**Five-finger robotic hand**

**Who needs it, and why**
- Robotics laboratories that study dexterous handling with a hand of human size on a standard arm.
- We build 20 a year. It is a premium product: function outranks cost.

**What it must do**
- 22 joints, 18 driven independently.
- Every finger joint bends at least 80 degrees; fingers spread at least 15 degrees each way.
- The thumb meets each fingertip, including the little finger's.
- Hold 4 kg in a full grasp, and 0.8 kg on the pad of each digit.
- Close from flat to fist within 1 second.
- Report each joint's angle within 2 degrees, and each driven joint's torque.

**Size and mass**
- At most 100 mm across the four knuckles, fingers parallel.
- Middle fingertip at most 210 mm from the wrist axis.
- Between arm and wrist: at most 110 mm diameter and 340 mm long. One connector may project 15 mm.
- At most 3 kg without wrist.

**What it mates with**
- Arm: ISO 9409-1-50-4-M6.
- A two-axis wrist, developed separately, bolts to the same pattern. It carries the hand on 6 mm pins, 115.5 mm ahead of its bolting face. Leave places for its two motors.
- Supply from the arm's cabinet: 24 V DC, 120 W, with a CAN bus, in one cable.

**Use and service**
- Dry, clean rooms, 10 to 35 °C. Several hours of grasping a day, with holds of up to a minute.
- A failed motor can be changed without taking the hand apart.

**Maker**
- A small precision workshop with turning, milling, sheet work, printing, moulding and an electronics bench. Outside suppliers cover castings, extrusions, gears, springs, heat treatment, coatings and circuit boards.

# The design

**What the loads ask**

Five digits share 4 kg, so each pad carries 0.8 kg, or 7.85 N. With links of 45 and 25 mm and the pad 22 mm beyond the last axis, a straight finger puts 7.85 × 0.092 = 0.72 N m on its knuckle; its own weight makes that 0.73. A fist within a second asks at least 90 degrees a second of each joint.

**1. Motors behind the wrist**

Eighteen gear motors of 63 g weigh 1.1 kg. The palm's room is 18.4 mm high, so it holds one layer of 16 mm motors, and its 83 mm width takes five abreast. The motors therefore go into a forearm, and tendons run to the hand.

One ring of 20 motors would need 16/(2 sin 9°) = 51 mm radius, or 118 mm over the motors: too much for 110. Two tiers of ten at 32 mm radius fit a 96 mm body. Nine stations in each tier drive the hand; the tenth waits for the wrist.

**2. One motor pulls both ways**

A spring return would save 18 tendons, but the knuckle has only 0.08 N m to spare. Instead each motor winds one tendon on a spool and pays out the other from a drum on the spool's neck. The drum turns freely until two set screws lock it, so it takes up any slack.

The tendons are 0.8 mm polyethylene braid of 900 N. On a 4 mm barrel the peak pull is 0.7/0.0024 = 292 N, a third of that before pretension; what knots and tight bends cost the braid must be tested. Bronze bushes in deck and keeper carry this pull on both sides of the spool, sparing the gearhead.

**3. Conduits past the inner joints**

Pulleys at every inner joint would make the outer joints move with it. Close-wound steel conduits with PTFE liners avoid that, at the price of friction. Each ends just before its joint, or before the joint pair at a knuckle or the thumb's cross. Up to there its thrust balances the tendon's pull. Curl conduits pass through the knuckle's centre and stop in the proximal link.

The worst knuckle gets 0.47/0.0024 × 0.94 × e^(−0.055 × 7.6) × 0.0067 = 0.81 N m: motor torque over spool radius, bushes, 7.6 radians of conduit bends, least lever.

| Axis | Needs, N m | Rated estimate, N m |
|---|---|---|
| Spread | 0.73 | 0.88 |
| Knuckle | 0.73 | 0.81 |
| Curl with tip | 0.55 | 0.60 |
| Palm fold, little finger spread out | 0.91 | 1.0 |
| Thumb roll, lift | 0.78 | 1.1 |
| Thumb tilt | 0.46 | 1.0 |
| Thumb bend | 0.46 | 0.83 |
| Thumb tip | 0.20 | 0.43 |

Spread, lift, tilt, bend and thumb tip have torque to spare, so their barrels are 6 mm: more speed and less pull.

**4. Two knuckle axes in one point**

Separate spread and bend hinges would lengthen the finger and shift its root. A ball of 8.8 mm radius carries both. Two narrow tongues of the palm reach into wedge-shaped pockets above and below it, and the finger's fork straddles its cheeks. A 3 mm pin inside keeps the tendon's lever at 6.7 mm or more. Its ends run in arcs in the fork and form the end stops.

**5. Fingers that curl with one motor**

Two crossed cords on equal 4.9 mm grooves make the tip follow the middle joint 1:1. That saves four motors.

The links are split acetal halves, so conduits, boards and sensors are laid in before closing. Acetal runs on steel pins without bushes. Moulding would need a tool for every half, for only 80 of each a year; milling needs none.

**6. A thumb and palm that oppose**

The thumb rolls in two 10 × 15 × 4 ball bearings, then lifts, tilts and bends; tilt and bend cross in one block. The little metacarpal folds up to 45 degrees on an oblique 3 mm shaft, to bring its finger toward the thumb.

**7. A palm that opens over its conduits**

Twenty-six conduits enter a 12.2 × 12.8 mm passage and fan out; ten more go to the thumb. A closed shell could not be threaded. The palm is therefore an open tray in 7075 aluminium under five plates, with a lid on each of the two outer metacarpals. Castings would still need all their bores and seats milled.

**8. Angle and torque at the source**

Seventeen joints have a ring magnet and two Hall sensors 90 degrees apart, so changes of gap and temperature largely cancel. The other five use one sensor. In the forearm every conduit stands on its own small beam with a strain gauge. The difference between a joint's two gauges gives its torque before conduit friction, and their sum the pretension.

**9. Carrying it on the arm**

With 4 kg in the palm, 0.52 m from the arm, payload, hand and forearm put about 20 + 3.4 + 3.4 = 27 N m on the flange, without the wrist. The most loaded of five posts sees 27/(2.5 × 0.0405) = 267 N. About 70 N of side load adds 70/5 × 0.04 = 0.56 N m of bending. Together that is about 90 MPa in an M5 thread of 6061, which yields at some 275. Preload, the thread's notch and fatigue come on top, and must be worked out. The flange is 4 mm thick: round its screw heads the 27 N m pull with 27/(π × 0.03²) = 9500 N a metre, and 10 mm further out, at its spigot, that makes 6 × 9.5 × 10/4² = 36 MPa.

**10. Power and leads**

Two driver boards lie in the base, clear of the conduits, and a 40 mm fan cools the motors. One M12 socket brings supply and bus. Converter boards in the digits keep the leads few, and each digit unplugs inside the palm.

**Making**
- Palm, knuckles and thumb root: 7075, milled from two or more sides; the roll hub, the pulleys and the thumb's conduit stop are turned first.
- Flange, base and cap: 6061, turned, then drilled. Decks and keepers: 6061, milled. Load beams: 7075, milled.
- Link halves: acetal, milled outside first, then on the split face. Tip cores: acetal, milled on their side.
- Spools, drums, axles, joint pins and conduit seats: 42CrMo4, turned. Spool bushes: phosphor bronze, turned.
- Tips and pads: soft rubber, moulded. Nails: milled polycarbonate.
- Covers: clear polycarbonate, cut flat and rolled.
- Bought: motors, bearings, magnets, sensors, gauges, dowel pins, screws, conduits, braid, fan, connectors and a warning label.

**Assembly and service**
1. Fit the palm board, hang both outer metacarpals on the fold shaft, and add sensors and conduit stops.
2. Build each finger round its ball and conduits, and set the ball on its lower tongue.
3. Build the thumb from its proximal link outward, slide its hub into the bracket, and bolt the bracket on.
4. Join the digit plugs, fit the entry block, then close lids and plates.
5. Build the forearm tier by tier, seat the conduits, set each pretension and calibrate.
6. To change a motor, take the forearm off its flange (three screws) and pull the plug in the base that the motor shares with its two gauges, and push the motor's two contacts out of it; for the first tier, the rear board comes off first. Then take off one cover (two screws), release the drum, slacken the spool's set screw, and reach the motor's screws through the keeper. The motor backs out and leaves sideways.

**Check against the brief**
- 22 joints, 18 driven: met.
- Bend and spread: met, 90 degrees (80 asked) and 20 each way (15 asked).
- Thumb to each fingertip: to be tested.
- 4 kg grasp, 0.8 kg a pad: not yet shown. The sums hold on every axis, but knuckle, curl and palm fold have only about a tenth in hand and depend on conduit friction. Pretension's drag has still to be worked out; if it takes that tenth, these axes need stronger motors. With the hand on edge, its two wrist lugs, 15 mm apart, must also resist about 4.3 N m. To be tested.
- Fist in 1 s: met by calculation; the knuckle is the slowest finger joint, 90/125 = 0.72 s.
- Angle within 2 degrees: to be tested. Spread is weakest, since play in its ball may read as 1.3 degrees.
- Torque reading: provided, but at the motor's end. On the way to the worst knuckle 1 − e^(−0.055 × 7.6) = 34% is lost, which the controller must allow for; accuracy to be tested.
- Knuckle width: met, 90 of 100 mm, over the spread tendons.
- Fingertip: met, 191 of 210 mm, from the wrist axis to the nail's front edge.
- Forearm: met, 98 of 110 mm over screw heads, 307 of 340 mm long; the socket projects 12 of 15 mm.
- Mass: not shown. Reckoning gives 2.97 kg, only 0.03 under the limit and partly an allowance; hand, leads and board parts must be weighed before release. The forearm takes 1.13 (motors) + 0.59 (flange, base, cap, decks, keepers) + 0.08 (covers) + 0.47 (the rest) = 2.27 kg. Another 0.7 kg is allowed for the hand and for all conduits, leads and board parts; the hand's pieces alone come to 0.4, and 11 m of conduit to 0.1. An 8 mm flange and 2 mm covers would add 0.15 kg, and miss at 3.12.
- Arm and wrist faces, two spare stations: met, with four M6 on 50 mm and a 31.5 mm pilot at each end, and 6 mm pin bores 115.5 mm ahead of the cap. Until the wrist is fitted, only conduits and leads join hand and forearm.
- 120 W: met by a limit in the controller. All motors at rated torque would take 18 × 0.29 A × 24 V = 125 W, so it holds their sum to 4.6 A, or 110 W; fan and boards take 1.2 + 2 × 2.5/0.85 = 7 W more. If every axis in the table met its full need at once, the motors would ask 14.4 × 0.29 = 4.2 A.
- One-minute holds: to be tested. There are no brakes, and the holding current is about half the rated one, so gearhead friction must help. A stop or power cut could drop the load, so the manual and a label on the forearm's base forbid anyone to reach or stand under it. The hazard stays open until brakes are added or the buyer confirms that people are kept clear.
- Motor change: to be tested. The cords stay on spool and drum, but the forearm must come off the arm's flange. The end spacers leave 30 mm free above the front keeper, since 20 mm would not admit a key that must reach 21 mm down. The key comes with the hand, cut to 26 mm, since the second tier's motors leave only 80 − 52 = 28 mm above the rear keeper.
- Dry rooms: suited; there are no seals. Motor heat at 35 °C, and wear of braid, liners and acetal over hours of daily grasping, need an endurance run.
- Cost: not costed. The many small milled pieces are its main burden.
- Another weak spot: the knuckle's end stops in acetal may see about 50 MPa at peak torque, and acetal yields at some 65. To be tested; if they give, the guide pin must reach deeper into the fork.

design.py (build123d, millimetres) builds the pieces and their assembly, and ends with product, the parts list, where each made piece names the folder of its shop programs. Its other words: bodies: what moves as one, the first standing still; joins: how the copies of a body hold; joints: a tree, each at 0 in the pose drawn; couples: gears, screws, belts and cables; cables: drawn only; order: each copy with the way it comes from, and how far; show: about six seconds of the product at work; stands: false if it is held, hung or bolted down; mounted: what a wall, door or bench holds; part_of: the larger machine; yearly: how many are made in a year; spec: the ratings, loads, sizes and flows of such a product; drives: what moves each axis; tools: tool points with their payload. Part 1 of 5:

FILE: design.py
"""Five-finger tendon hand: 22 joints, 18 of them driven through conduits from a motor forearm."""

import functools
import math
from types import SimpleNamespace

from build123d import *


# ---- Skeleton
FINGER_PITCH = 22
AXIS_Z = 11  # knuckles, palm fold and wrist lie at half the palm's thickness
KNUCKLES = {"index": (95, 1.5 * FINGER_PITCH), "middle": (99, 0.5 * FINGER_PITCH), "ring": (95, -0.5 * FINGER_PITCH), "little": (86.5, -1.5 * FINGER_PITCH)}
PROXIMAL_L, MIDDLE_L = 45, 25
THUMB_ROOT, THUMB_HEADING = (30.5, 37, 20), 45
THUMB_PROXIMAL_L, THUMB_MIDDLE_L = 38, 32
FOLD_ORIGIN, FOLD_HEADING = (20.7, -33), 35
WRIST_X = 5.5
FINGER_POSE = {"index": (11.5, 1, 23), "middle": (1.5, 1, 28), "ring": (0, 1, 37), "little": (-7, 1, 24)}  # spread, knuckle, curl of both outer joints
THUMB_POSE = dict(roll=-60, lift=-17, tilt=1.5, bend=8, tip=14)  # at roll 0 the thumb lifts square out of the palm
FINGER_RANGE = dict(spread=(-20, 20), knuckle=(-15, 90), curl=(0, 90))
THUMB_RANGE = dict(roll=(-60, 60), lift=(-17, 70), tilt=(-12, 12), bend=(-40, 40), tip=(-15, 90))
FOLD_RANGE = (0, 45)

# ---- Fits and small standard parts
PIN_D, SMALL_PIN_D, SMALL_PIN_L = 3, 2, 5  # DIN 6325
RUN, PRESS, LOCATE = 0.03, -0.02, 0.01  # reamed over or under the pin
SIDE_PLAY, OVERRUN = 0.1, 3  # a hard stop lies so many degrees beyond the controller's range
SCREW = {2: (2.2, 4.1, 2, 0.4), 2.5: (2.7, 4.8, 2.5, 0.45), 3: (3.4, 6, 3, 0.5), 5: (5.3, 9.5, 5, 0.8)}  # clearance hole, counterbore, head height, pitch
CAP_HEAD = {2: (3.8, 1.5), 2.5: (4.5, 2), 3: (5.5, 2.5), 5: (8.5, 4)}  # ISO 4762: head, key
SUNK_HEAD = 2.24  # ISO 10642: head over thread
MAGNET_D, MAGNET_BORE_D, MAGNET_FLAT, MAGNET_T, MAGNET_BOSS_D, BUTTON_D = 7, 5, 3.2, 1, 4.8, 3  # the flat lies on the ring's neutral line, and clocks it
BOND, GRIP, MAGNET_GRIP = 0.05, -0.05, -0.08  # a seat over what is bonded into metal, and under what is pressed into acetal, where a knurl or the facing piece also keeps it in
HALL_L, HALL_W, HALL_T = 2.9, 1.6, 1  # the sensor on its carrier
HALL_R, HALL_TURNS = 3.6, (45, -45)  # two stand on the crest of a ring's field; the angle is the arc tangent of their readings, so gap and warmth cancel
HALL_SUNK, MAGNET_SUNK = 0.2, 0.3  # under the joint's thrust faces
HALL_CHIP = (1.4, 1.1, 0.4)  # X2SON
LEAD_GROOVE_W, LEAD_GROOVE_DEPTH = 1.6, 0.75
TENDON_D, CONDUIT_D, LINER_D = 0.8, 1.8, 1.4  # braided UHMWPE of 900 N, in a close-wound coil of flat steel wire with a PTFE liner
LINER_FRICTION, BUSH_EFFICIENCY = 0.055, 0.94  # UHMWPE on PTFE; a spool's two greased bushes
CORD_HOLE_D, WIDE_CORD_HOLE_D, KNOT_HOLE_D, LINER_HOLE_D = 1, 1.2, 1.5, 1.5
STOP_SEAT_D, STOP_SEAT_DEPTH = CONDUIT_D + 0.1, 1.5  # a conduit's coil is ground square and bonded in on this flat shoulder, and its liner runs on
SEAT_D, SEAT_L, SEAT_DRILL_D = 3, 3.4, 2.9  # the steel barrel that stops a single conduit, and its open hole in acetal
GUIDE_R, LINER_WAY_W = 5, 1.6  # the round over which a liner turns, and the width of its way
ANCHOR_PIN_L, ANCHOR_HOLE_L, EYE_R, EYE_DEPTH, EYE_WAY_W = 8, 4.4, 1.85, 1.1, 1.6  # a tendon's spliced eye lies round a pin that spans both halves of a link

# ---- Palm
PALM_T, SPLIT_Z, SKIN = 22, 15, 1.8  # thickness, joint between frame and plates, floor and roof
EDGE_R, SEAM, BOSS_ROOM_R = 1.5, 0.3, 2.6
METACARPAL_W, NOSE_X, SOCKET_R = 17, -7.2, 10.6
NOSE_SCREW = (-11.5, 6.7)
NOSE_DOWEL, DOWEL_DEPTH = (-15.3, 6.6), 3.1  # two line a lid's tongue up with the lower one
RING_STEP_X, RING_LEDGE_X, RING_LEDGE_W, RING_STEP_DEPTH = -14, -23.5, 2.2, 0.4  # the ring lid's nose lies lower, and a ledge along its edge
TONGUE_W, TONGUE_TIP, TONGUE_IN, TONGUE_OUT, TONGUE_ROOT_R = 3.2, 2.4, 4.1, 10.6, 2.5
TONGUE_CORD_Z, TONGUE_PIN_DEPTH, TONGUE_SLOPE_X, TONGUE_SLOPE, LINER_OUT = 8.7, 2.75, -2, 30, 2
TRUMPET_X, ROOF_FLARE_X, TONGUE_SEAT_X = -1.4, -4, -10.2  # where the tendon's hole begins to open all round, and toward the outside; its conduit's seat
CONDUIT_SLOT_X, CONDUIT_SLOT_W = -16.5, 2.1
STOP_X, STOP_T, STOP_W, STOP_H, STOP_PITCH, STOP_SLOT_Z = -14.1, 3, 9.2, 8, 2.4, -1.2  # conduit stop behind each knuckle
ROOM_W, THROAT_W, THROAT_X = 13.8, 6.8, -17.4  # inside a metacarpal
THROAT_FLARE = [(-10.9, THROAT_W / 2, 2), (-8.3, 6.3), (0, 6.3)]  # the spread tendons slide round it
BUTTON_AT, SPREAD_HALL_X, SPREAD_HALL_DEPTH = (-3.9, 2.4), -4.2, 2.2  # the magnet under the ball stays to one side of its sensor, which reads the flank of its field
HEEL_X, BAND_V, WALL_V, EAVE_V = 14.5, 32.5, 11.3, 9.8
FOLD_GAP = 0.3
FOLD_PLAY, THRUST_LAND_V = 0.05, 5  # a land on each side locates the little metacarpal's barrel
CLAMP_U, CLAMP_V = (17.5, 23.7), 7.2
LITTLE_BARREL_U, LITTLE_EAR_U, LITTLE_EAR_R, LITTLE_WINDOW_R = (24, 33.7), (0.3, 3.3), 3.2, 2.1
RING_BARREL_U, RING_WINDOW_U, RING_WINDOW_V = (34, 61), (42.7, 55), -3.5
BARREL_R, FOLD_PULLEY_R, FOLD_SLOT_U, FOLD_SLOT_W, FOLD_SLOT_V = 11, 7, 28.8, 2.1, -10
FOLD_SET_SCREW = (2.5, 3)  # holds the shaft in the ring metacarpal, from the back
FOLD_SHAFT_U, FOLD_SHAFT_L, FOLD_SEAT_U, FOLD_CRADLE_W = -5, 65, (-14, 2), 3.05
FOLD_CORD_Z, FOLD_CORD_HEADING, FOLD_CORD_L, FOLD_HALL_R = (13.4, 4), -28, 3.2, 3.9
FOLD_KNOT_V, FOLD_KNOT_D, FOLD_KNOT_L, FOLD_BROW_R, FOLD_SLOT_END_D = -8.4, 2.3, 6.5, 1.5, 2.4
LUG_Y, LUG_W, LUG_R, LUG_SCREW_X, LUG_STEP_X, WRIST_PIN_D = -34.5, 6.5, 9.5, 5.1, 13.2, 6
LUG_FLARE_V, LOBE_R = -8, 4.5  # the heel widens from the lug, over a rounded lobe of the frame
CENTRE_SCREW, HEEL_SCREW, ANCHOR_SCREW = (68.5, 22), (25, 0.5), (18.3, 0.3)
INDEX_SCREW, MIDDLE_SCREW = (68.5, 36.5), (71.5, 7)
LITTLE_SCREWS = [(60, 1), (60, -1), (45, -1)]  # x, side
CLAMP_SCREW_U, CLAMP_SCREW_V, CLAMP_STEP_T = 20.6, 4.4, 1.2
BACK_SCREWS_UV = [(36, 30), (62, 30)]  # hold the centre plate
RING_SCREW, BARREL_SCREWS_UV = (53.8, -14.2), [(38, 5), (58, 5)]  # their holes show in the ring lid
LEDGE_U, LEDGE_V, LEDGE_T = 35.2, 2.2, 4  # the frame's ledge under the ring metacarpal
SHELF_T = 3
LEAD_HOLE_D, THUMB_LEAD_NOTCH = 2.2, [(52, BAND_V + 1), (55, BAND_V - 4)]
PULLEY_LEAD_WAY, LUG_LEAD_WAY = [(15, 0.6, 2.9), (29, 0.6, 2.9)], [(13, -39.5, 4), (20, -27.5, 4)]
PALM_BOARD, PALM_BOARD_UV, PALM_BOARD_Z, PALM_BOARD_HOLE = (33, 13.4, 0.8), (47.6, 20.3), 3, 13.6
SOLDER_ROOM_Z, BOARD_BOSS_R = 1, 2.3  # under the palm board
DIGIT_PLUG, DIGIT_PLUG_NOSE, DIGIT_PLUG_Z = (4, 2, 3.4), 1.5, 12.8  # each half of the inline plug of a digit's leads
ENTRY_X, ENTRY_Y, ENTRY_LUG_W, ENTRY_BLEND_R, ENTRY_EDGE_R = 4.5, (-21.5, -2.6), 3.7, 3, 0.8
PASSAGE_Y, PASSAGE_Z = (-16.3, -4.1), (5.8, 18.6)
ENTRY_SCREW_Y, ENTRY_SCREW_Z = (-14.5, -6), 3.6
WRIST_PULLEY_D, WRIST_PULLEY_W, WRIST_GROOVE_D, WRIST_GROOVE_W, WRIST_SCREW_R = 20, 6, 16, 2.65, 4.5

# ---- Knuckle and finger
BALL_R, BALL_WEB, BALL_SLOT_W, BALL_SLOT_X, BALL_WEDGE = 8.8, 4, 4.8, 2.8, 25
BALL_WAY_D, BALL_MOUTH_D, BALL_MOUTH_X, BALL_EXIT_D, BALL_EXIT_X, SPREAD_PIN_Z = 4, 5, -4.5, 4.6, 2.4, 1.8
GUIDE_X, GUIDE_PIN_L, GUIDE_OPEN_Z = 6.3, 14, -5.8  # the knuckle's tendons run over this pin, and its two ends are the knuckle's stop
FORK_GAP = 11.5
HUB_W = FORK_GAP - 2 * SIDE_PLAY
AXLE_L, AXLE_SEAT_L, AXLE_LEAD, AXLE_KNOT_D, AXLE_KNOT_L = 7.2, 3.45, 0.25, 2, 1.6
PIVOT_PIN_L, PIVOT_SEAT_L = 5.4, 2.9
JOURNAL_D, JOURNAL_PLAY, BELL_MOUTH = 4, 0.04, [(3, 120), (2, 60)]  # the mouth's two cones: diameter and angle
FORK_R, FORK_W, FORK_H, FORK_L, WINDOW_X = 9.7, 18.8, 17.2, 15.5, 11.2
BEAM = [(0, 7.8), (1, 7.8), (6.75, 4), (6.75, -5.8), (4, -7.5), (0, -7.5)]  # half section
HUB_R, HUB_EDGE_R, GROOVE_R, CHANNEL_W = 5.5, 0.7, 4.9, 3.2
MITRE = [(-5, 2), (-8.4, 7.8)]
STOP_GAP = 0.25  # from the axis to each shoulder of a straight joint
KNUCKLE_ANCHOR, MOUTH_Z, CURL_STOP_X = (13.5, -6.2), (-4.2, 3.6), 19.6
PROXIMAL_SCREWS_X, BOSS_R, SLIM_BOSS_R = (15.2, 36.5), 2, 1.6
COIL_ROOM_R, COIL_ROOM_DEPTH = (2.2, 4.3), 1.4  # the middle link's leads lie here in one loose turn
COIL_WINDOW_ANGLE, COIL_WINDOW_W = 70, 3.2  # the leads show through the hub's rim
COIL_WAY, COIL_WAY_DEPTH = [(41.7, 0), (38.3, -2.7), (35.4, -3.1), (33, -1.6)], 3.2  # on to the converter, beneath the tendons
BOARD_GROOVE_W, BOARD_LEDGE = 1.05, 0.7
CONVERTER, CONVERTER_R, CONVERTER_HOLE_X, CONVERTER_X = (10.5, 9.4, 0.8), 1.6, 4.1, 28  # the same board as on the thumb
EAR_R, MIDDLE_W, MIDDLE_H, WAIST_R, WAIST_BLEND_R, TIP_EAR_R = 8.8, 17, 13.6, 7.1, 14, 4.9
MIDDLE_SCREW_AT = (11.5, -3.4)
CURL_ANCHOR = (7.4, -4)  # so low that both tendons stay in the hub's groove
JOINT_PIN_L, THUMB_PIN_L, KNURL_L = 16, 20, 2
PAD_W, PAD_R, PAD_BACK_R, PAD_STRETCH = 17, 5, 7, 1.03
PAD_SIDE = [(6.1, -8), (6.1, 7.4), (8.6, 9.2, 1.5), (14.4, 9.2, 1), (18.4, 6.1), (18.4, -8)]  # it closes round the link's back
NAIL_T, NAIL_BOSS_D, NAIL_FLOOR, SKIN_BACK_T, SKIN_SQUEEZE = 1.7, 6.4, 1, 1.6, 0.3
GROOVE_CUTTER_D, GROOVE_ENDS = 12, 70  # the groove runs out at this angle to the tip's axis
TIP_SET_SCREW, TIP_SLACK_W, TIP_SLACK_L = (2.5, 5), 2.6, 5.2  # the screw draws the crossed cords aside into a pocket, and so takes up to 3 out of each
FINGER_TIP = SimpleNamespace(
    hub_r=5.4, hub_w=HUB_W, groove_r=GROOVE_R, groove_w=2.4, heel=(STOP_GAP, -6.8), back=-5.6, knot_x=5.7, screw_x=14, range=FINGER_RANGE["curl"],
    post=[(5.5, 5.65, 3.7), (22, 3.8, 1)],  # x, half width, top
    rows=[(5.5, 8.4, 6, 4.8), (8, 8.3, 7, 5.4), (12, 7.8, 7.1, 5.4), (16, 7.3, 6.7, 5.1), (20, 6.7, 5.9, 4.7), (22.6, 6.2, 5, 4.4), (24.8, 5.5, 3.6, 4), (26.3, 4.6, 1.2, 3.4), (27, 2.8, -2, 2.1)],  # x, half width, top, corner
    nail=[(5.7, 6.8, 1), (12, 6.8, 30), (27.5, 4.6, 3.8)])

# ---- Thumb
THUMB_TIP = SimpleNamespace(
    hub_r=5.2, hub_w=14.8, groove_r=4.3, groove_w=2.4, heel=(1.9, -7.2), back=-7, knot_x=4.3, screw_x=15, range=THUMB_RANGE["tip"],
    post=[(5.8, 7.4, 4), (25.5, 6, 2)],
    rows=[(5.8, 10.5, 6.6, 6), (8.5, 10.7, 8.2, 7.6), (13, 10.5, 8.5, 8), (19, 10.1, 8.2, 7.9), (24, 9.6, 7.4, 7.6), (27.5, 8.6, 6, 7), (30.2, 6.8, 3.8, 5.6), (31.8, 4.6, 1, 3.8), (32.5, 2.4, -2.4, 1.9)],
    nail=[(6.5, 9.8, 1), (19, 9.8, 30), (32.2, 8.6, 8.2)])
ROOT_R, ROOT_GAP, ROOT_CLEAR_R = 11, 12, 12.4
THUMB_SHANK = [(19, 9.6, 60), (29, 10.2, 20), (32, 10.1, 10)]  # x, radius, blend
CAP_R, CAP_PLAN_R, CROSS_CLEAR_X = 9.3, 5.8, -7.8
THUMB_ROOM_W, THUMB_ROOM_H, THUMB_MOUTH, THUMB_SCREW_AT = 6.6, 6, [(9, 4.8), (15, 3.3, 8)], (16.6, 5.6)
TILT_SEAT_AT, TILT_WAY_ANGLE, BEND_SEAT_AT, BEND_WAY_ANGLE, BEND_CREST_R = (23.4, 5.5), 38, (19, 5), 27, 8  # where the conduits of tilt and bend end
THUMB_LEAD_LOOP = [(57, 37.5, 5), (60, 46, 4), (50, 48, 4), (43, 39, 4), (35, 35, 4), (34, 27.5, 4), (40.5, 28.5, 6)]  # the leads' slack lies under the thumb, enough for its whole range
THUMB_FRONT_SCREW_AT = (26.7, 5)  # its hole shows on each side of the tendon's groove
THUMB_GROOVE_X, THUMB_GROOVE_Z, THUMB_GROOVE_W = 20.5, 8, 1.7
LIFT_ANCHOR, THUMB_LEAD_WAY = (12.8, 7.4), [(19.3, -2), (19.3, -6.5), (22, -11.5)]
CROSS = (9.4, 14.8, 9.8)
CROSS_WAY_D, CROSS_TRUMPET_X, CROSS_MOUTH_D = 4, 1.6, 5
THUMB_FORK_R, THUMB_FORK_GAP, THUMB_EAR_R, THUMB_BRIDGE_R, THUMB_TIP_EAR_R = 10.8, 15, 5, 9.8, 5.2
THUMB_WAIST = [(8.6, 10.4, 3), (12.8, 7.2, 3), (16, 7.2, 4), (24.5, 10.8, 5)]
THUMB_BOARD_X, THUMB_BOARD_Z = 17.8, 5.9  # its middle
THUMB_MIDDLE_SCREWS_X, BEND_ANCHOR = (18.2, 22.8), (10.9, 4.3)
TIP_STOP_X, TIP_STOP_W, TIP_STOP_PITCH = 14.6, 6.2, 1.5  # where the tip's conduits end
HEAD_R, HEAD_SLOT_W, HEAD_PULLEY_R = 12, 5.8, 11
HEAD_WAY_R, HEAD_BORE_X, HEAD_SLOT_X, HEAD_FAN_X, HEAD_PACK = 2.05, -6, 2.8, 2, (1, 1.9)  # six conduits pass the head's square way, two abreast and three high
ROLL_BEARING = (10, 15, 4)  # 6700-ZZ
ROLL_BEARINGS_S, ROLL_NECK_D, ROLL_BORE_D = (12, 23), 11.5, 7.4  # s: back from the thumb's root
ROLL_PULLEY_D, ROLL_GROOVE_D, ROLL_BOSS_D, ROLL_FLANGES, ROLL_GROOVE = 18, 16, 11.5, (1.8, 6.3), (3.3, 5.45)
ROLL_LUG_R, ROLL_LUG_W, ROLL_LEDGE_S, ROLL_LEDGE_Z = 12.2, 3, (16.6, 20.5), 16.5  # the pulley's lug meets a ledge of the bracket beyond each end of the roll
ROLL_SHAFT_D = 9.98  # it slides into its bearings
ROLL_SET_SCREW, ROLL_DOG, ROLL_KEY_TURNS, ROLL_KEY_Z, ROLL_KEY_SINK_D = (3, 4), (2, 1), (24, -24), 4.05, 2.6  # ISO 4028: each dog stands in a reamed hole of the shaft, and its cone is tightened into the hole's countersink
ROLL_MAGNET, ROLL_HALL_R, ROLL_HALL_SEAT_W = (15, 1.5), 8.4, 6.4
THUMB_STOP_D, THUMB_STOP_T, THUMB_STOP_R, CONDUIT_HOLE_D, THUMB_WAY_D, THUMB_WAY_S = 8.5, 3.5, 2.75, 2, 13, 38
BRACKET_TOP, BRACKET_CREST_X, BRACKET_X, BRACKET_REAR_Z, BRACKET_Y = 34, 28.5, -2.8, 28, 3.8
BRACKET_FRONT = [(37.3, 21.3), (24.3, 32, 12), (19.4, 43.3), (5, 42.4, 40), (BRACKET_X, 39.4)]
BRACKET_EAR = (6.2, 24.5, 22)  # the slotted ear overhangs: x, y and z of the room beneath it
BRACKET_SLOT_Y, BRACKET_SLOT_X, BRACKET_SLOT_W = 30.6, 3.3, 7
BRACKET_WINDOW = [(7.2, 27.9, 0.8), (13.4, 33, 0.8), (13.4, 22.6, 0.8)]
LIFT_CLEAR_R = 11.2  # about the thumb's centre line at full lift: the bracket's horn is relieved so far
BRACKET_SOCKET_R, PULLEY_ROOM_W, PULLEY_ROOM_Z = 13, 20.6, 29.4
BRACKET_MOUTH_Y, BRACKET_MOUTH_Z, BRACKET_MOUTH_X = (5.2, 19.4), (15, 25), 6
BRACKET_SCREWS = [(30, 21), (15.5, 9.5), (13.5, 37.4)]
ROLL_SEATS, ROLL_WAY_Z = [((9.6, 15), 25, 7), ((6.8, 17.8), 45, 4)], 7.6  # each roll conduit's seat, its heading and the straight way before it
ROLL_CORD_Z, ROLL_RAMP_R, ROLL_RAMP_T = 6.5, 4, (-7, 7)  # both tendons turn up to the pulley over one round
ROLL_LEAD_U, PLUG_LEAD_WAY = 31.9, [(BRACKET_X - 2, 20.6), (5, 20.6), (11.5, 26)]

# ---- Forearm drive: two like tiers of ten stations. Nine of each drive the hand, and the tenth waits for a motor of the wrist
FOREARM_D, COVER_D, COVER_T, FOREARM_FRONT_X, FOREARM_Y = 96, 94, 1, -110, -4
COVER_ARC, COVER_PLAY, COVER_HOLE_D, COVER_SLOT_W, COVER_SLOT_L, COVER_SLOT_ANGLES = 179, 0.4, 2.6, 4, 44, (30, 50, 70, 110, 130, 150)
TIER_STATIONS, MOTOR_CIRCLE_R, POST_R, LEAD_WAY_R, LEAD_NOTCH_W = 10, 32, 40.5, 42.5, 7
MOTOR_D, MOTOR_L, MOTOR_PILOT_D, MOTOR_SCREW_R, SHAFT_D, SHAFT_L, SHAFT_FLAT = 16, 52, 7, 6.5, 3, 13, 0.5
GEAR_RATIO, GEAR_TORQUE, GEAR_PEAK, GEAR_SPEED = 131, 0.47, 0.7, 410  # at the spool: N m, and degrees a second under rated torque (590 without load)
BUSH_L, EDGE_BREAK = 2.4, 0.4
DECK_D, DECK_T, DECK_BORE_D = 91.9, 4, 28
KEEPER_T, KEEPER_BORE_D = 3, 32
SPOOL_D, LARGE_SPOOL_D, SPOOL_FLANGE_D, SPOOL_NECK_D = 4, 6, 10, 5
SPOOL_BARREL, SPOOL_HUB_Z, SPOOL_NECK_Z, SPOOL_L, SPOOL_BORE_L, SPOOL_Z = (1, 4.15), 8.15, 12.15, 20.2, 9.8, 0.3
DRUM_L, DRUM_CUP_L, DRUM_SCREW_TURNS, TENSION_SCREW = 9.25, 4.1, (45, 135), (3, 3)
SPOOL_SCREW_Z, SPOOL_SET_SCREW, SPOOL_KNOT_R, SPOOL_KNOT_D, SPOOL_KNOT_L, ROLL_KNOT_R, WRIST_SEAT_Z = 6.15, (2.5, 3), 3.75, 2.2, 2.3, 7.7, 3.4
LOAD_BEAM, LOAD_BEAM_AT, LOAD_BEAM_SEAT_DEPTH = (4, 5, 1), (21, 2.9), 2.5  # thickness, width, corner; the middle of each of a station's two
LOAD_POCKET_DEPTH, LOAD_POCKET_PLAY = 2, 0.1
GAUGE = (0.3, 3, 6)
LONG_SPACER, KEEPER_SPACER, END_SPACER, SHORT_SPACER, SPACER_DEPTH = 80, 18, 30, 15, 9  # a motor backs out of its deck and leaves sideways; a 26 mm key to its screws goes in over the keeper
SPACER = {3: (5.5, 6), 5: (8, 10)}  # across flats, stud
DRIVER_D, DRIVER_T, DRIVER_HOLE_R, DRIVER_HOLE_D, DRIVER_PLUG_R, DRIVER_PLUG_H = 82, 1.6, 31, 3.2, 36, 4.2
SUPPLY_PLUG, BUS_PLUGS, FAN_PLUG = (-18, 0), [(-10, 17), (-10, -17)], (25.2, 18.3)  # on the board
SUPPLY_PEG, SUPPLY_PEG_D = 2.16, 3  # Micro-Fit 3.0 header, 43650-0200
CAP_T, CAP_EDGE_R, WRIST_FACE_D, WRIST_FACE_H, SPIGOT_L, SPIGOT_T, VENT_D = 5, 1.5, 63, 4, 3, 1, 8
BASE_FLOOR_Z, BASE_H, BASE_BORE_D, BASE_LEAD_R, BASE_LEAD_D, SOCKET_Z, SIDE_VENT_Z = 48, 54, 90, 39, 11, 24, 40.5
FAN, FAN_T, FAN_PITCH, FAN_HOLE_D = 40, 10, 32, 38
LABEL_T, LABEL_ARC, LABEL_Z = 0.2, 60, (10, 34)  # on top of the base, between its screws and its vents
FOOT_L, FOOT_PLAY, FOOT_BORE_D, FOOT_SCREW_ANGLES = 9, 0.05, 80, (80, 200, 330)  # unevenly spaced, so that the forearm goes on one way only
FLANGE_PCD, FLANGE_THREAD, FLANGE_HOLE_D, FLANGE_PILOT_D, FLANGE_PILOT_L, FLANGE_DOWEL_D = 50, 6, 6.6, 31.5, 3, 6  # ISO 9409-1-50-4-M6
FLANGE_T, FLANGE_BORE_D = 4, 25  # the low heads of its screws, DIN 7984 M6, stand free inside the base
TIER_PITCH = LONG_SPACER + DECK_T + KEEPER_SPACER + KEEPER_T
DRIVER_Z = [BASE_FLOOR_Z - SHORT_SPACER - k * (DRIVER_T + SHORT_SPACER) for k in (0, 1)]  # front faces; their parts stand to the rear
DECK_Z = [BASE_H + LONG_SPACER + DECK_T + k * TIER_PITCH for k in (0, 1)]  # front faces
CAP_Z = BASE_H + 2 * TIER_PITCH + END_SPACER
COVER_Z = BASE_H - SPIGOT_L + COVER_PLAY
COVER_L = CAP_Z - COVER_PLAY - COVER_Z
STATION_PITCH = 360 / TIER_STATIONS
MOTOR_ANGLES = [STATION_PITCH * (k + 0.5) for k in range(TIER_STATIONS)]
POST_ANGLES = [2 * STATION_PITCH * k for k in range(TIER_STATIONS // 2)]
LEAD_ANGLES = [angle + STATION_PITCH for angle in POST_ANGLES]  # each way takes the leads of the stations on both sides of it
CORD_Z = SPOOL_Z + sum(SPOOL_BARREL) / 2  # one tendon of a pair runs so far from the deck, and the other so far from the keeper

ADD, CUT, KEEP = Mode.ADD, Mode.SUBTRACT, Mode.INTERSECT
FAR = 150


# ---- Sketches and features


def polar(r, angle):
    return r * math.cos(math.radians(angle)), r * math.sin(math.radians(angle))


def fold(u, v, radius=0):
    """A corner given along (u) and across (v) the palm's hinge."""
    (ux, uy), (vx, vy) = polar(u, FOLD_HEADING), polar(v, FOLD_HEADING + 90)
    return FOLD_ORIGIN[0] + ux + vx, FOLD_ORIGIN[1] + uy + vy, radius


def fold_at_y(y, u=None, v=None, radius=0):
    """Where a line of constant u or v crosses y."""
    cos, sin = polar(1, FOLD_HEADING)
    rise = y - FOLD_ORIGIN[1]
    return fold(u, (rise - u * sin) / cos, radius) if v is None else fold((rise - v * cos) / sin, v, radius)


def outline(points):
    """A face through corners (x, y) or (x, y, radius)."""
    corners, edges, ends = [Vector(p[0], p[1]) for p in points], [], []
    for k, (point, corner) in enumerate(zip(points, corners)):
        radius = point[2] if len(point) > 2 else 0
        back, on = (corners[k - 1] - corner).normalized(), (corners[(k + 1) % len(corners)] - corner).normalized()
        half = math.radians(back.get_angle(on)) / 2
        ends.append((corner + back * (radius / math.tan(half)), corner + on * (radius / math.tan(half))))
        edges.append([Edge.make_three_point_arc(ends[k][0], corner + (back + on).normalized() * (radius / math.sin(half) - radius), ends[k][1])] if radius else [])
    for k, (_, start) in enumerate(ends):
        stop = ends[(k + 1) % len(ends)][0]
        if (stop - start).length > 1e-4:
            edges[k].append(Edge.make_line(start, stop))
    face = Face(Wire([edge for pair in edges for edge in pair]))
    return face if face.normal_at().Z > 0 else -face


def disc(x, y, radius):
    return Face(Wire.make_circle(radius, Plane((x, y, 0))))


def rect(x0, x1, y0, y1, radius=0):
    return outline([(x0, y0, radius), (x1, y0, radius), (x1, y1, radius), (x0, y1, radius)])


def fold_rect(u0, u1, v0, v1, radius=0):
    return outline([fold(u0, v0, radius), fold(u1, v0, radius), fold(u1, v1, radius), fold(u0, v1, radius)])


def slot(start, end, width):
    """A slot between two centres."""
    run = Vector(*end[:2]) - Vector(*start[:2])
    return Pos(*start[:2]) * Rot(0, 0, math.degrees(math.atan2(run.Y, run.X))) * rect(-width / 2, run.length + width / 2, -width / 2, width / 2, width / 2)


def both_sides(half):
    """The corners of an outline that is symmetric about its x axis."""
    return [*half, *[(p[0], -p[1], *p[2:]) for p in reversed(half)]]


def plan(face, z0, z1, mode=CUT):
    """Extrudes a sketch in x, y between two heights."""
    extrude(Pos(0, 0, z0) * face, amount=z1 - z0, dir=(0, 0, 1), mode=mode)


def side(face, y0, y1, mode=CUT):
    """Extrudes a sketch in x, z across the piece."""
    extrude(Pos(0, y0, 0) * (Plane.XZ * face), amount=y1 - y0, dir=(0, 1, 0), mode=mode)


def along(face, x0, x1, mode=CUT, frame=Location()):
    """Extrudes a sketch in y, z along the x of a frame."""
    extrude(frame * Pos(x0, 0, 0) * (Plane.YZ * face), amount=x1 - x0, dir=Plane(frame).x_dir, mode=mode)


def turned(points, mode=ADD):
    """Revolves corners (radius, z) about z."""
    revolve(Plane.XZ * outline(points), Axis.Z, mode=mode)


def bore(at, way, d, depth, mode=CUT):
    add(Solid.make_cylinder(d / 2, depth, Plane(origin=tuple(at)[:3], z_dir=way)), mode=mode)


def drilled(at, way, d, depth):
    """A hole that keeps the drill's point."""
    bore(at, way, d, depth)
    add(Solid.make_cone(d / 2, 0, 0.3 * d, Plane(origin=Vector(at) + Vector(way) * depth, z_dir=way)), mode=CUT)


def chamfered(at, way, d):
    """Opens a hole's mouth to d, at 90 degrees."""
    add(Solid.make_cone(d / 2, 0, d / 2, Plane(origin=at, z_dir=way)), mode=CUT)


def tapped(at, way, d, depth):
    """A blind thread, with the tap drill three pitches deeper."""
    bore(at, way, d, depth)
    bore(at, way, d - SCREW[d][3], depth + 3 * SCREW[d][3])


def counterbored(seat, way, d, depth):
    """Room for a cap screw whose head bears at seat and whose shank points along way."""
    bore(seat, way, SCREW[d][0], depth)
    bore(seat, -Vector(way), SCREW[d][1], 4 * d)


def countersunk(at, way, d, depth):
    bore(at, way, SCREW[d][0], depth)
    chamfered(at, way, SUNK_HEAD * d)


def edges_on(part, z, *paths):
    """The edges at height z that follow the given chains of corners."""
    lines = [Edge.make_line((*a[:2], z), (*b[:2], z)) for path in paths for a, b in zip(path, path[1:])]
    near = lambda point: min(line.distance_to(point) for line in lines) < 0.01
    return [e for e in part.edges() if abs(e.center().Z - z) < 0.01 and near(e @ 0) and near(e @ 1) and (e.geom_type != GeomType.LINE or near(e @ 0.5))]


X, Y, Z = Vector(1, 0, 0), Vector(0, 1, 0), Vector(0, 0, 1)
FOLD = Pos(*FOLD_ORIGIN, AXIS_Z) * Rot(0, 0, FOLD_HEADING)  # x along the hinge
ROLL = Pos(*THUMB_ROOT) * Rot(0, 0, THUMB_HEADING)  # x along the thumb's roll axis
FOLD_WAY, ROLL_WAY = Plane(FOLD).x_dir, Plane(ROLL).x_dir


def point(frame, x=0, y=0, z=0):
    return (frame * Pos(x, y, z)).position


def trumpet(at, d, length):
    """Opens a hole toward +x in a round, over which what runs in it may leave in any direction."""
    revolve(Pos(*at) * (rect(0, length, 0, d / 2 + GUIDE_R) - disc(0, d / 2 + GUIDE_R, GUIDE_R)), Axis(at, X), mode=CUT)


def hall_spots(axis_x, bearing):
    """A joint's two sensors in a sketch, on either side of that bearing from its axis; each has its length along y."""
    return [Pos(axis_x, 0) * Rot(0, 0, bearing + turn) * Pos(HALL_R, 0) for turn in HALL_TURNS]


def hall_ends(axis_x, bearing, out):
    """The ends of the two carriers that lie apart (1) or together (-1)."""
    return [tuple(point(spot, 0, out * math.copysign(HALL_L / 2, turn)))[:2] for spot, turn in zip(hall_spots(axis_x, bearing), HALL_TURNS)]


def encoder(way, face, axis_x, bearing, lead, outer_end=None):
    """Two sensors in the inner face of a fork. Their lead starts between them, or at the outer end of one."""
    start = (axis_x + polar(HALL_R, bearing)[0], 0) if outer_end is None else hall_ends(axis_x, bearing, 1)[outer_end]
    return SimpleNamespace(way=way, face=face, axis_x=axis_x, bearing=bearing, lead=[start, *lead], between=outer_end is None)


def hall_seats(pair):
    """An encoder's two seats, and the grooves of its wires."""
    cut = plan if pair.way.Z else side
    for spot in hall_spots(pair.axis_x, pair.bearing):
        cut(spot * slot((0, -HALL_L / 2), (0, HALL_L / 2), HALL_W + GRIP), 0, pair.face + HALL_SUNK + HALL_T)
    for start, end in (hall_ends(pair.axis_x, pair.bearing, -1), *zip(pair.lead, pair.lead[1:])):
        cut(slot(start, end, LEAD_GROOVE_W), 0, pair.face + LEAD_GROOVE_DEPTH)


# Where a fork's ear has room, its sensors lie on the side of the pin that the tendons' pull doesn't bear on
KNUCKLE_ENCODER = encoder(Y, FORK_GAP / 2, 0, 180, [(3, 5.3), (8.3, 5.3), (WINDOW_X + 0.4, 2.4)], 1)
CURL_ENCODER = encoder(Y, FORK_GAP / 2, 0, 0, [(HUB_R + 0.6, 0)])
TIP_ENCODER = encoder(Y, FORK_GAP / 2, MIDDLE_L, 180, [(MIDDLE_L - FINGER_TIP.hub_r - 0.6, 0)])
LIFT_ENCODER = encoder(Z, ROOT_GAP / 2, 0, 180, [(4, -HALL_R), (ROOT_CLEAR_R + 0.4, -2.8)], 0)
TILT_ENCODER = encoder(Z, CROSS[2] / 2 + SIDE_PLAY, THUMB_PROXIMAL_L, 0, [(THUMB_PROXIMAL_L - 3, HALL_R), (THUMB_PROXIMAL_L + CROSS_CLEAR_X - 0.5, 2)], 0)
BEND_ENCODER = encoder(Y, THUMB_FORK_GAP / 2, 0, 0, [(THUMB_BRIDGE_R + 0.5, 0)])
THUMB_TIP_ENCODER = encoder(Y, THUMB_FORK_GAP / 2, THUMB_MIDDLE_L, 180, [(THUMB_MIDDLE_L - THUMB_TIP.hub_r - 0.2, 0)])


def magnet_outline(play=0):
    return disc(0, 0, (MAGNET_D + play) / 2) & rect(-MAGNET_FLAT - play / 2, FAR, -FAR, FAR)


def magnet_place(at, outward, bearing, limits=(0, 0), first=X):
    """A ring magnet under a face. In the middle of the joint's range its neutral line lies on the sensors' bearing, and its flat away from them."""
    cos, sin = polar(1, bearing + sum(limits) / 2)
    return Plane(origin=Vector(at) - outward * MAGNET_SUNK, x_dir=first * cos + (Y if outward.Z else Z) * sin, z_dir=-outward).location


def magnet_seat(place, play):
    """A groove with a flat; its boss carries the pin's hole out to the face."""
    groove = magnet_outline(play) - magnet_outline(MAGNET_BOSS_D - MAGNET_D)
    extrude(place * Pos(0, 0, -MAGNET_SUNK) * groove, amount=MAGNET_SUNK + MAGNET_T, dir=Plane(place).z_dir, mode=CUT)


def tip_magnet(tip):
    return magnet_place((0, tip.hub_w / 2, 0), Y, TIP_ENCODER.bearing, [-angle for angle in tip.range])


KNUCKLE_MAGNET = magnet_place((0, HUB_W / 2, 0), Y, KNUCKLE_ENCODER.bearing, FINGER_RANGE["knuckle"])
CURL_MAGNET = magnet_place((PROXIMAL_L, HUB_W / 2, 0), Y, CURL_ENCODER.bearing, FINGER_RANGE["curl"])
LIFT_MAGNET = magnet_place((0, 0, ROOT_GAP / 2 - SIDE_PLAY), Z, LIFT_ENCODER.bearing, THUMB_RANGE["lift"])
TILT_MAGNET, BEND_MAGNET = magnet_place((0, 0, CROSS[2] / 2), Z, TILT_ENCODER.bearing), magnet_place((0, CROSS[1] / 2, 0), Y, BEND_ENCODER.bearing)
FOLD_MAGNET = FOLD * magnet_place((LITTLE_BARREL_U[1] + MAGNET_SUNK, 0, 0), X, 0, FOLD_RANGE, Y)  # flush: its sensor lies well back, beside the thrust land


def stepped_hole(at, length, depth=STOP_SEAT_DEPTH):
    """Along x: a conduit's seat, and the hole through which its liner runs on."""
    bore(at, X, LINER_HOLE_D, length)
    bore(at, X, STOP_SEAT_D, depth)


def stop_room(x, y=0, width=STOP_W):
    """A conduit stop's seat."""
    return rect(x - STOP_T / 2 - 0.05, x + STOP_T / 2 + 0.05, y - width / 2 - 0.05, y + width / 2 + 0.05, STOP_T / 2)


def eye_room(pin, toward):
    """Room for a tendon's eye round its anchor pin, and its way out."""
    return disc(*pin, EYE_R) + slot(pin, toward, EYE_WAY_W)


def board_groove(x, z):
    """Seen from the side; the converter board lies loose in it, shut in by both halves of its link."""
    reach = CONVERTER[0] / 2 - 0.15
    return slot((x - reach, z), (x + reach, z), BOARD_GROOVE_W)


# ---- Knuckle and finger


@functools.cache
def make_knuckle_ball():
    """Swivels between the palm's tongues and carries the finger's fork; the outer joints' conduits pass through its centre."""
    wedge = BALL_SLOT_W / 2 + 2 * BALL_R * math.tan(math.radians(BALL_WEDGE))
    with BuildPart() as ball:
        Sphere(BALL_R, rotation=(0, 90, 0))
        plan(rect(-FAR, FAR, -HUB_W / 2, HUB_W / 2), -FAR, FAR, KEEP)
        plan(rect(BALL_SLOT_X, FAR, -BALL_SLOT_W / 2, BALL_SLOT_W / 2, 1.6), -FAR, FAR)
        for z0, z1 in ((BALL_WEB, FAR), (-FAR, -BALL_WEB)):
            plan(outline(both_sides([(-2 * BALL_R, wedge), (0, BALL_SLOT_W / 2), (2 * BALL_R, BALL_SLOT_W / 2)])), z0, z1)
        bore((-BALL_R, 0, 0), X, BALL_WAY_D, 2 * BALL_R)
        drilled((-BALL_R, 0, 0), X, BALL_MOUTH_D, BALL_R + BALL_MOUTH_X)
        drilled((BALL_R, 0, 0), -X, BALL_EXIT_D, BALL_R - BALL_EXIT_X)
        bore((0, -BALL_R, 0), Y, PIN_D + PRESS, 2 * BALL_R)
        bore((GUIDE_X, -BALL_R, 0), Y, PIN_D + PRESS, 2 * BALL_R)
        for way in (Z, -Z):
            bore(way * SPREAD_PIN_Z, way, SMALL_PIN_D + BOND, BALL_R)
        magnet_seat(KNUCKLE_MAGNET, BOND)
        bore((*BUTTON_AT, -BALL_WEB), Z, BUTTON_D + BOND, MAGNET_T)
    return ball.part


def shouldered_pin(length, seat_l):
    """Its thin end is pressed in as far as the shoulder, and an acetal fork turns on its thick end."""
    seat, journal, lead = PIN_D / 2, (JOURNAL_D - JOURNAL_PLAY) / 2, AXLE_LEAD
    turned([(0, 0), (seat - lead, 0), (seat, lead), (seat, seat_l), (journal, seat_l), (journal, length - lead), (journal - lead, length), (0, length)])


@functools.cache
def make_stub_axle():
    """Hollow: the spread tendon runs in over the bell mouth at its outer end, and its knot lies in the pocket of the inner end."""
    with BuildPart() as axle:
        shouldered_pin(AXLE_L, AXLE_SEAT_L)
        bore((0, 0, 0), Z, CORD_HOLE_D, AXLE_L)
        for d, angle in BELL_MOUTH:
            turned([(0, AXLE_L), (d / 2, AXLE_L), (0, AXLE_L - d / 2 / math.tan(math.radians(angle / 2)))], CUT)
        drilled((0, 0, 0), Z, AXLE_KNOT_D, AXLE_KNOT_L)
    return axle.part


def make_pivot_pin():
    with BuildPart() as pin:
        shouldered_pin(PIVOT_PIN_L, PIVOT_SEAT_L)
    return pin.part


def knurled_pin(length):
    """The end at z = 0 has a straight knurl, which bites into the acetal fork"""
    with BuildPart() as pin:
        turned([(0, 0), (PIN_D / 2, 0), (PIN_D / 2, length - AXLE_LEAD), (PIN_D / 2 - AXLE_LEAD, length), (0, length)])
    return pin.part


def make_joint_pin():
    return knurled_pin(JOINT_PIN_L)


def make_thumb_pin():
    return knurled_pin(THUMB_PIN_L)


def half_turned(profile):
    """Revolves a profile (x, radius) into the half on the +y side."""
    revolve(Plane.XZ * profile, Axis((0, 0, 0), -X), 180)


def guide_arc():
    """In each cheek of the fork: the guide pin runs in it, and stops the knuckle at its end. It runs out on the finger's back."""
    r, (low, high) = PIN_D / 2 + SIDE_PLAY, FINGER_RANGE["knuckle"]
    ends = [OVERRUN - 1 - low, -high - OVERRUN]
    arc = (disc(0, 0, GUIDE_X + r) - disc(0, 0, GUIDE_X - r)) & outline([(0, 0), *[polar(FAR, angle) for angle in (ends[0], sum(ends) / 2, ends[1])]])
    groove = arc + [disc(*polar(GUIDE_X, angle), r) for angle in ends] + rect(-1.5, 4.6, -FAR, -GUIDE_X)
    side(groove, 0, GUIDE_PIN_L / 2 + SIDE_PLAY)
    side(groove & rect(-FAR, FAR, -FAR, GUIDE_OPEN_Z), 0, FORK_W)


@functools.cache
def proximal_half():
    """Fork, ridged beam and grooved hub on the +y side, with the conduits' mouth and stop, the tendon channel and the converter board's groove in the split face."""
    end, top, bottom = PROXIMAL_L, BEAM[0][1], BEAM[-1][1]
    ear = math.sqrt(EAR_R**2 - (FORK_GAP / 2) ** 2) + 0.35
    length, width, _ = CONVERTER
    with BuildPart() as half:
        half_turned(outline([(-FORK_R, 0), (-FORK_R, FORK_R, FORK_R), (FORK_L, FORK_R, 1), (FORK_L, 0)]))
        along(rect(0, FORK_W / 2, -FORK_H / 2, FORK_H / 2), -FAR, FAR, KEEP)
        along(outline(BEAM), FORK_L - 2, end + HUB_R + 1, ADD)
        plan(rect(-FAR, WINDOW_X, -FORK_GAP / 2, FORK_GAP / 2, 1.5), -FAR, FAR)
        nose = outline([*[(end + x, z) for x, z in MITRE], (end + MITRE[1][0], FAR), (FAR, FAR), (FAR, -FAR), (end - STOP_GAP, -FAR), (end - STOP_GAP, 0)])
        side(nose - disc(end, 0, HUB_R), 0, FAR)
        side(disc(end, 0, ear) + rect(end - ear, FAR, 0, top) + rect(end - 3, FAR, bottom, 0), HUB_W / 2, FAR)
        edge = Pos(HUB_R - HUB_EDGE_R, HUB_W / 2 - HUB_EDGE_R) * (rect(0, 1, 0, 1) - disc(0, 0, HUB_EDGE_R + 0.01))
        revolve(Pos(end, 0, 0) * Rot(0, 90, 0) * edge, Axis((end, 0, 0), -Y), 225, mode=CUT)
        side(rect(WINDOW_X - 2, CURL_STOP_X, *MOUTH_Z) - disc(PROXIMAL_SCREWS_X[0], 0, SLIM_BOSS_R), 0, BALL_SLOT_W / 2)
        side(stop_room(CURL_STOP_X), 0, TONGUE_IN + 0.05)
        channel = outline([(CURL_STOP_X, -3.1), (CURL_STOP_X + 8, -6, 2), (end + 2 * HUB_R, -6), (end + 2 * HUB_R, 6), (38, 6), (36, 5.4), (CURL_STOP_X + 8, 5.4, 2), (CURL_STOP_X, 3.1)])
        side(channel - [disc(end, 0, GROOVE_R), disc(PROXIMAL_SCREWS_X[1], 0, BOSS_R)], 0, CHANNEL_W / 2)
        side(disc(*KNUCKLE_ANCHOR, EYE_R) + rect(WINDOW_X - 2, KNUCKLE_ANCHOR[0], KNUCKLE_ANCHOR[1] - 1, -3), 0, EYE_DEPTH)
        bore((KNUCKLE_ANCHOR[0], 0, KNUCKLE_ANCHOR[1]), Y, SMALL_PIN_D + GRIP, ANCHOR_HOLE_L)
        side(rect(CONVERTER_X - length / 2 - 0.6, CONVERTER_X + length / 2 + 0.6, -2, 2.4, 1.1), 0, width / 2 - BOARD_LEDGE)
        side(board_groove(CONVERTER_X, 0), 0, width / 2 + SIDE_PLAY)
        guide_arc()
        bore((0, 0, 0), Y, JOURNAL_D, FORK_W)
        bore((end, 0, 0), Y, PIN_D + RUN, FORK_W)
    return half.part


PROXIMAL_SEAT_Y, MIDDLE_SEAT_Y, THUMB_SEAT_Y = 3.5, 3.6, 4.5  # under the screw heads


@functools.cache
def make_proximal_sensor_half():
    """Holds the knuckle's two sensors and the middle joint's magnet."""
    with BuildPart() as half:
        add(proximal_half())
        hall_seats(KNUCKLE_ENCODER)
        magnet_seat(CURL_MAGNET, MAGNET_GRIP)
        for x in PROXIMAL_SCREWS_X:
            counterbored((x, PROXIMAL_SEAT_Y, 0), -Y, 2, PROXIMAL_SEAT_Y)
    return half.part


@functools.cache
def make_proximal_plain_half():
    """The flank of its hub has room for the slack of the outer sensors' leads."""
    with BuildPart() as half:
        add(proximal_half().mirror(Plane.XZ))
        window = Rot(0, 0, COIL_WINDOW_ANGLE) * rect(0, HUB_R + 1, -COIL_WINDOW_W / 2, COIL_WINDOW_W / 2)
        side(Pos(PROXIMAL_L, 0) * (disc(0, 0, COIL_ROOM_R[1]) + window - disc(0, 0, COIL_ROOM_R[0])), -FAR, COIL_ROOM_DEPTH - HUB_W / 2)
        for start, end in zip(COIL_WAY, COIL_WAY[1:]):
            side(slot(start, end, LEAD_GROOVE_W), -COIL_WAY_DEPTH, 0)
        bore((COIL_WAY[0][0], 0, COIL_WAY[0][1]), -Y, LINER_HOLE_D, HUB_W)
        for x in PROXIMAL_SCREWS_X:
            bore((x, 0, 0), -Y, 2, FORK_W)
    return half.part


MIDDLE_SIDE = [(-EAR_R, MIDDLE_H / 2), (13, MIDDLE_H / 2, 10), (20, TIP_EAR_R, 10), (MIDDLE_L + TIP_EAR_R, TIP_EAR_R, TIP_EAR_R), (MIDDLE_L + TIP_EAR_R, -TIP_EAR_R, TIP_EAR_R),
               (MIDDLE_L - STOP_GAP, -TIP_EAR_R), (MIDDLE_L - STOP_GAP, -MIDDLE_H / 2), (-EAR_R, -MIDDLE_H / 2)]


def middle_profile():
    """Two balls and a waist."""
    reach = math.sqrt((EAR_R + WAIST_BLEND_R) ** 2 - (WAIST_R + WAIST_BLEND_R) ** 2)
    turn = math.atan2(reach, WAIST_R + WAIST_BLEND_R)
    meet = (EAR_R * math.sin(turn), EAR_R * math.cos(turn))
    with BuildSketch(mode=Mode.PRIVATE) as profile:
        with BuildLine():
            RadiusArc((-EAR_R, 0), meet, EAR_R)
            RadiusArc(meet, (reach, WAIST_R), -WAIST_BLEND_R)
            Line((reach, WAIST_R), (MIDDLE_L - reach, WAIST_R))
            RadiusArc((MIDDLE_L - reach, WAIST_R), (MIDDLE_L - meet[0], meet[1]), -WAIST_BLEND_R)
            RadiusArc((MIDDLE_L - meet[0], meet[1]), (MIDDLE_L + EAR_R, 0), EAR_R)
            Line((MIDDLE_L + EAR_R, 0), (-EAR_R, 0))
        make_face()
    return profile.sketch

@functools.cache
def middle_half():
    """A fork at each end, each with a shoulder that stops the joint when it is straight."""
    near, far = HUB_R + 0.3, FINGER_TIP.hub_r + 0.3
    with BuildPart() as half:
        half_turned(middle_profile())
        side(outline(MIDDLE_SIDE), 0, MIDDLE_W / 2, KEEP)
        side(disc(0, 0, near) + rect(-FAR, near, 0, FAR) + rect(-FAR, STOP_GAP, -FAR, 0), 0, FORK_GAP / 2)
        side(disc(MIDDLE_L, 0, far) + rect(MIDDLE_L - far, FAR, 0, FAR) + rect(MIDDLE_L - STOP_GAP, FAR, -FAR, 0), 0, FORK_GAP / 2)
        channel = outline([(0, -5.8), (MIDDLE_L, -5.8), (MIDDLE_L, 3.7), (19.5, 3.7), (13, 5.3, 5), (0, 5.3)])
        side(channel - (disc(*MIDDLE_SCREW_AT, BOSS_R) + rect(MIDDLE_SCREW_AT[0] - BOSS_R, MIDDLE_SCREW_AT[0] + BOSS_R, -FAR, MIDDLE_SCREW_AT[1])), 0, CHANNEL_W / 2)
        bore((CURL_ANCHOR[0], 0, CURL_ANCHOR[1]), Y, SMALL_PIN_D + GRIP, ANCHOR_HOLE_L)
        for x in (0, MIDDLE_L):
            bore((x, 0, 0), Y, PIN_D + GRIP, MIDDLE_W)
    return half.part


@functools.cache
def make_middle_sensor_half():
    with BuildPart() as half:
        add(middle_half())
        hall_seats(CURL_ENCODER)
        hall_seats(TIP_ENCODER)
        bore((MIDDLE_SCREW_AT[0], 0, MIDDLE_SCREW_AT[1]), Y, 2, MIDDLE_W)
    return half.part


@functools.cache
def make_middle_plain_half():
    with BuildPart() as half:
        add(middle_half().mirror(Plane.XZ))
        side(slot(*CURL_ENCODER.lead, LEAD_GROOVE_W), -FORK_GAP / 2 - LEAD_GROOVE_DEPTH, 0)
        counterbored((MIDDLE_SCREW_AT[0], -MIDDLE_SEAT_Y, MIDDLE_SCREW_AT[1]), Y, 2, MIDDLE_SEAT_Y)
    return half.part


@functools.cache
def pad_envelope():
    with BuildPart() as pad:
        side(outline(PAD_SIDE), -PAD_W, PAD_W, ADD)
        top, back = max(p[1] for p in PAD_SIDE) + 0.1, PAD_SIDE[0][1] + 0.1
        along(outline([(-PAD_W / 2, back, PAD_BACK_R), (PAD_W / 2, back, PAD_BACK_R), (PAD_W / 2, top, PAD_R), (-PAD_W / 2, top, PAD_R)]), 0, MIDDLE_L, KEEP)
    return pad.part


@functools.cache
def pad_core():
    """The middle link's waist, as much smaller as the pad is stretched."""
    with BuildPart() as core:
        revolve(Plane.XZ * middle_profile(), Axis.X)
        side(outline(MIDDLE_SIDE), -MIDDLE_W / 2, MIDDLE_W / 2, KEEP)
        scale(by=1 / PAD_STRETCH, about=(MIDDLE_L / 2, 0, 0))
    return core.part


@functools.cache
def make_pad():
    """A rubber sleeve, drawn over the tip's fork into the middle link's waist; the link's screw is reached through its side."""
    with BuildPart() as pad:
        add(pad_envelope())
        add(pad_core(), mode=CUT)
        bore((MIDDLE_SCREW_AT[0], 0, MIDDLE_SCREW_AT[1]), -Y, SCREW[2][1], PAD_W)
    return pad.part


@functools.cache
def tip_post(finger):
    """What the rubber tip is drawn over."""
    tip = FINGER_TIP if finger else THUMB_TIP
    (x0, w0, z0), (x1, w1, z1) = tip.post
    floor = tip.back + SKIN_BACK_T
    with BuildPart() as post:
        side(outline([(x0, floor), (x1, floor, 1.5), (x1, z1, 2.5), (x0, z0)]), -w0, w0, ADD)
        plan(outline(both_sides([(x0 - 1, w0), (x0 + 3, w0), (x1 + 0.5, w1)])), -FAR, FAR, KEEP)
    return post.part


def tip_core(tip):
    """Grooved hub, stop heel and post. Where the groove runs out, each cord goes through the cross hole and is knotted beyond it."""
    x0, _, top = tip.post[0]
    half, cutter = tip.hub_w / 2, GROOVE_CUTTER_D / 2
    path = tip.groove_r + cutter
    with BuildPart() as core:
        revolve(outline([(0, -half), (-tip.hub_r, -half, HUB_EDGE_R), (-tip.hub_r, half, HUB_EDGE_R), (0, half)]), Axis.Y)
        side(outline([(0, 0), (0, top), (x0, top), (x0, tip.heel[1], 1), tip.heel]), -half, half, ADD)
        add(tip_post(tip is FINGER_TIP))
        free = outline([(0, 0), polar(4 * path, GROOVE_ENDS), (-FAR, FAR), (-FAR, -FAR), polar(4 * path, -GROOVE_ENDS)])
        side(free - disc(0, 0, tip.groove_r), -tip.groove_w / 2, tip.groove_w / 2)
        for angle in (GROOVE_ENDS, -GROOVE_ENDS):
            side(disc(*polar(path, angle), cutter), -tip.groove_w / 2, tip.groove_w / 2)
        bore((0, -half, 0), Y, PIN_D + RUN, tip.hub_w)
        magnet_seat(tip_magnet(tip), MAGNET_GRIP)
        bore((tip.knot_x, 0, -FAR / 2), Z, KNOT_HOLE_D, FAR)
        bore((tip.screw_x, 0, tip.back), Z, 2, 3 * tip.hub_r)
    return core.part


@functools.cache
def tip_envelope(finger):
    tip = FINGER_TIP if finger else THUMB_TIP
    with BuildPart() as skin:
        loft([Plane.YZ.offset(x) * outline([(-w, tip.back, 0.8), (w, tip.back, 0.8), (w, top, r), (-w, top, r)]) for x, w, top, r in tip.rows])
    return skin.part


def tip_skin(tip):
    with BuildPart() as skin:
        add(tip_envelope(tip is FINGER_TIP))
        add(tip_post(tip is FINGER_TIP), mode=CUT)
        bore((tip.screw_x, 0, tip.back - 1), Z, NAIL_BOSS_D, SKIN_BACK_T + 2)
    return skin.part


def nail(tip):
    """Its boss goes through the rubber and seats on the post, so that the plate squeezes the rubber by a fifth."""
    inner, post = tip.back + SKIN_SQUEEZE, tip.back + SKIN_BACK_T
    with BuildPart() as plate:
        plan(outline(both_sides(tip.nail)), inner - NAIL_T, inner, ADD)
        bore((tip.screw_x, 0, inner), Z, NAIL_BOSS_D - 0.1, post - inner, ADD)
        counterbored((tip.screw_x, 0, post - NAIL_FLOOR), Z, 2, NAIL_FLOOR)
    return plate.part


def make_distal_core():
    """Its set screw stands clear of the middle link's ear, so the crossed cords are tightened on the finished finger."""
    x, reach = FINGER_TIP.knot_x, (TIP_SLACK_L - TIP_SLACK_W) / 2
    with BuildPart() as core:
        add(tip_core(FINGER_TIP))
        side(slot((x, -reach), (x, reach), TIP_SLACK_W), -FAR, 0)
        bore((x, 0, 0), Y, TIP_SET_SCREW[0], HUB_W)
    return core.part


def make_fingertip():
    return tip_skin(FINGER_TIP)


def make_fingernail():
    return nail(FINGER_TIP)


def make_thumb_core():
    return tip_core(THUMB_TIP)


def make_thumb_tip():
    return tip_skin(THUMB_TIP)


def make_thumbnail():
    return nail(THUMB_TIP)


def make_converter_board():
    length, width, thick = CONVERTER
    with BuildPart() as board:
        plan(rect(-length / 2, length / 2, -width / 2, width / 2, CONVERTER_R), 0, thick, ADD)
    return board.part


# ---- Thumb

TILT_SEATS = [Pos(TILT_SEAT_AT[0], way * TILT_SEAT_AT[1]) * Rot(0, 0, way * TILT_WAY_ANGLE) for way in (1, -1)]  # x along the tendon
BEND_SEAT = Pos(BEND_SEAT_AT[0], 0, BEND_SEAT_AT[1]) * Rot(0, -BEND_WAY_ANGLE, 0)


def bend_way_x(z, above=0):
    """Where the bend tendon's sloping way, or a line so far above it, reaches that height."""
    cos, sin = polar(1, BEND_WAY_ANGLE)
    return BEND_SEAT_AT[0] + ((z - BEND_SEAT_AT[1]) * cos - above) / sin


def bend_way():
    """The conduit's slot, its seat's hole, and the liner's hole, which comes up into the outer groove over a round crest."""
    low, under = THUMB_GROOVE_Z - 1, -LINER_WAY_W / 2
    foot, crest = bend_way_x(low, under), bend_way_x(THUMB_GROOVE_Z, under)
    plan(slot((ROOT_CLEAR_R - 2, 0), (BEND_SEAT_AT[0] - 0.8, 0), CONDUIT_SLOT_W), 0, BEND_SEAT_AT[1] + 0.6)
    drilled(point(BEND_SEAT, 0, 0, -SEAT_L * 1.5), Plane(BEND_SEAT).z_dir, SEAT_DRILL_D, 2 * SEAT_L)
    bore(point(BEND_SEAT), Plane(BEND_SEAT).x_dir, LINER_HOLE_D, ROOT_R)
    plan(slot((THUMB_GROOVE_X + 1, 0), (THUMB_PROXIMAL_L + CAP_R, 0), THUMB_GROOVE_W), THUMB_GROOVE_Z, FAR)
    plan(slot((foot - 1.4, 0), (foot - 1, 0), THUMB_GROOVE_W), low, FAR)
    side(outline([(foot - 1, low), (foot, low), (crest, THUMB_GROOVE_Z, BEND_CREST_R), (crest + 4, THUMB_GROOVE_Z), (crest + 4, FAR), (foot - 1, FAR)]), -THUMB_GROOVE_W / 2, THUMB_GROOVE_W / 2)
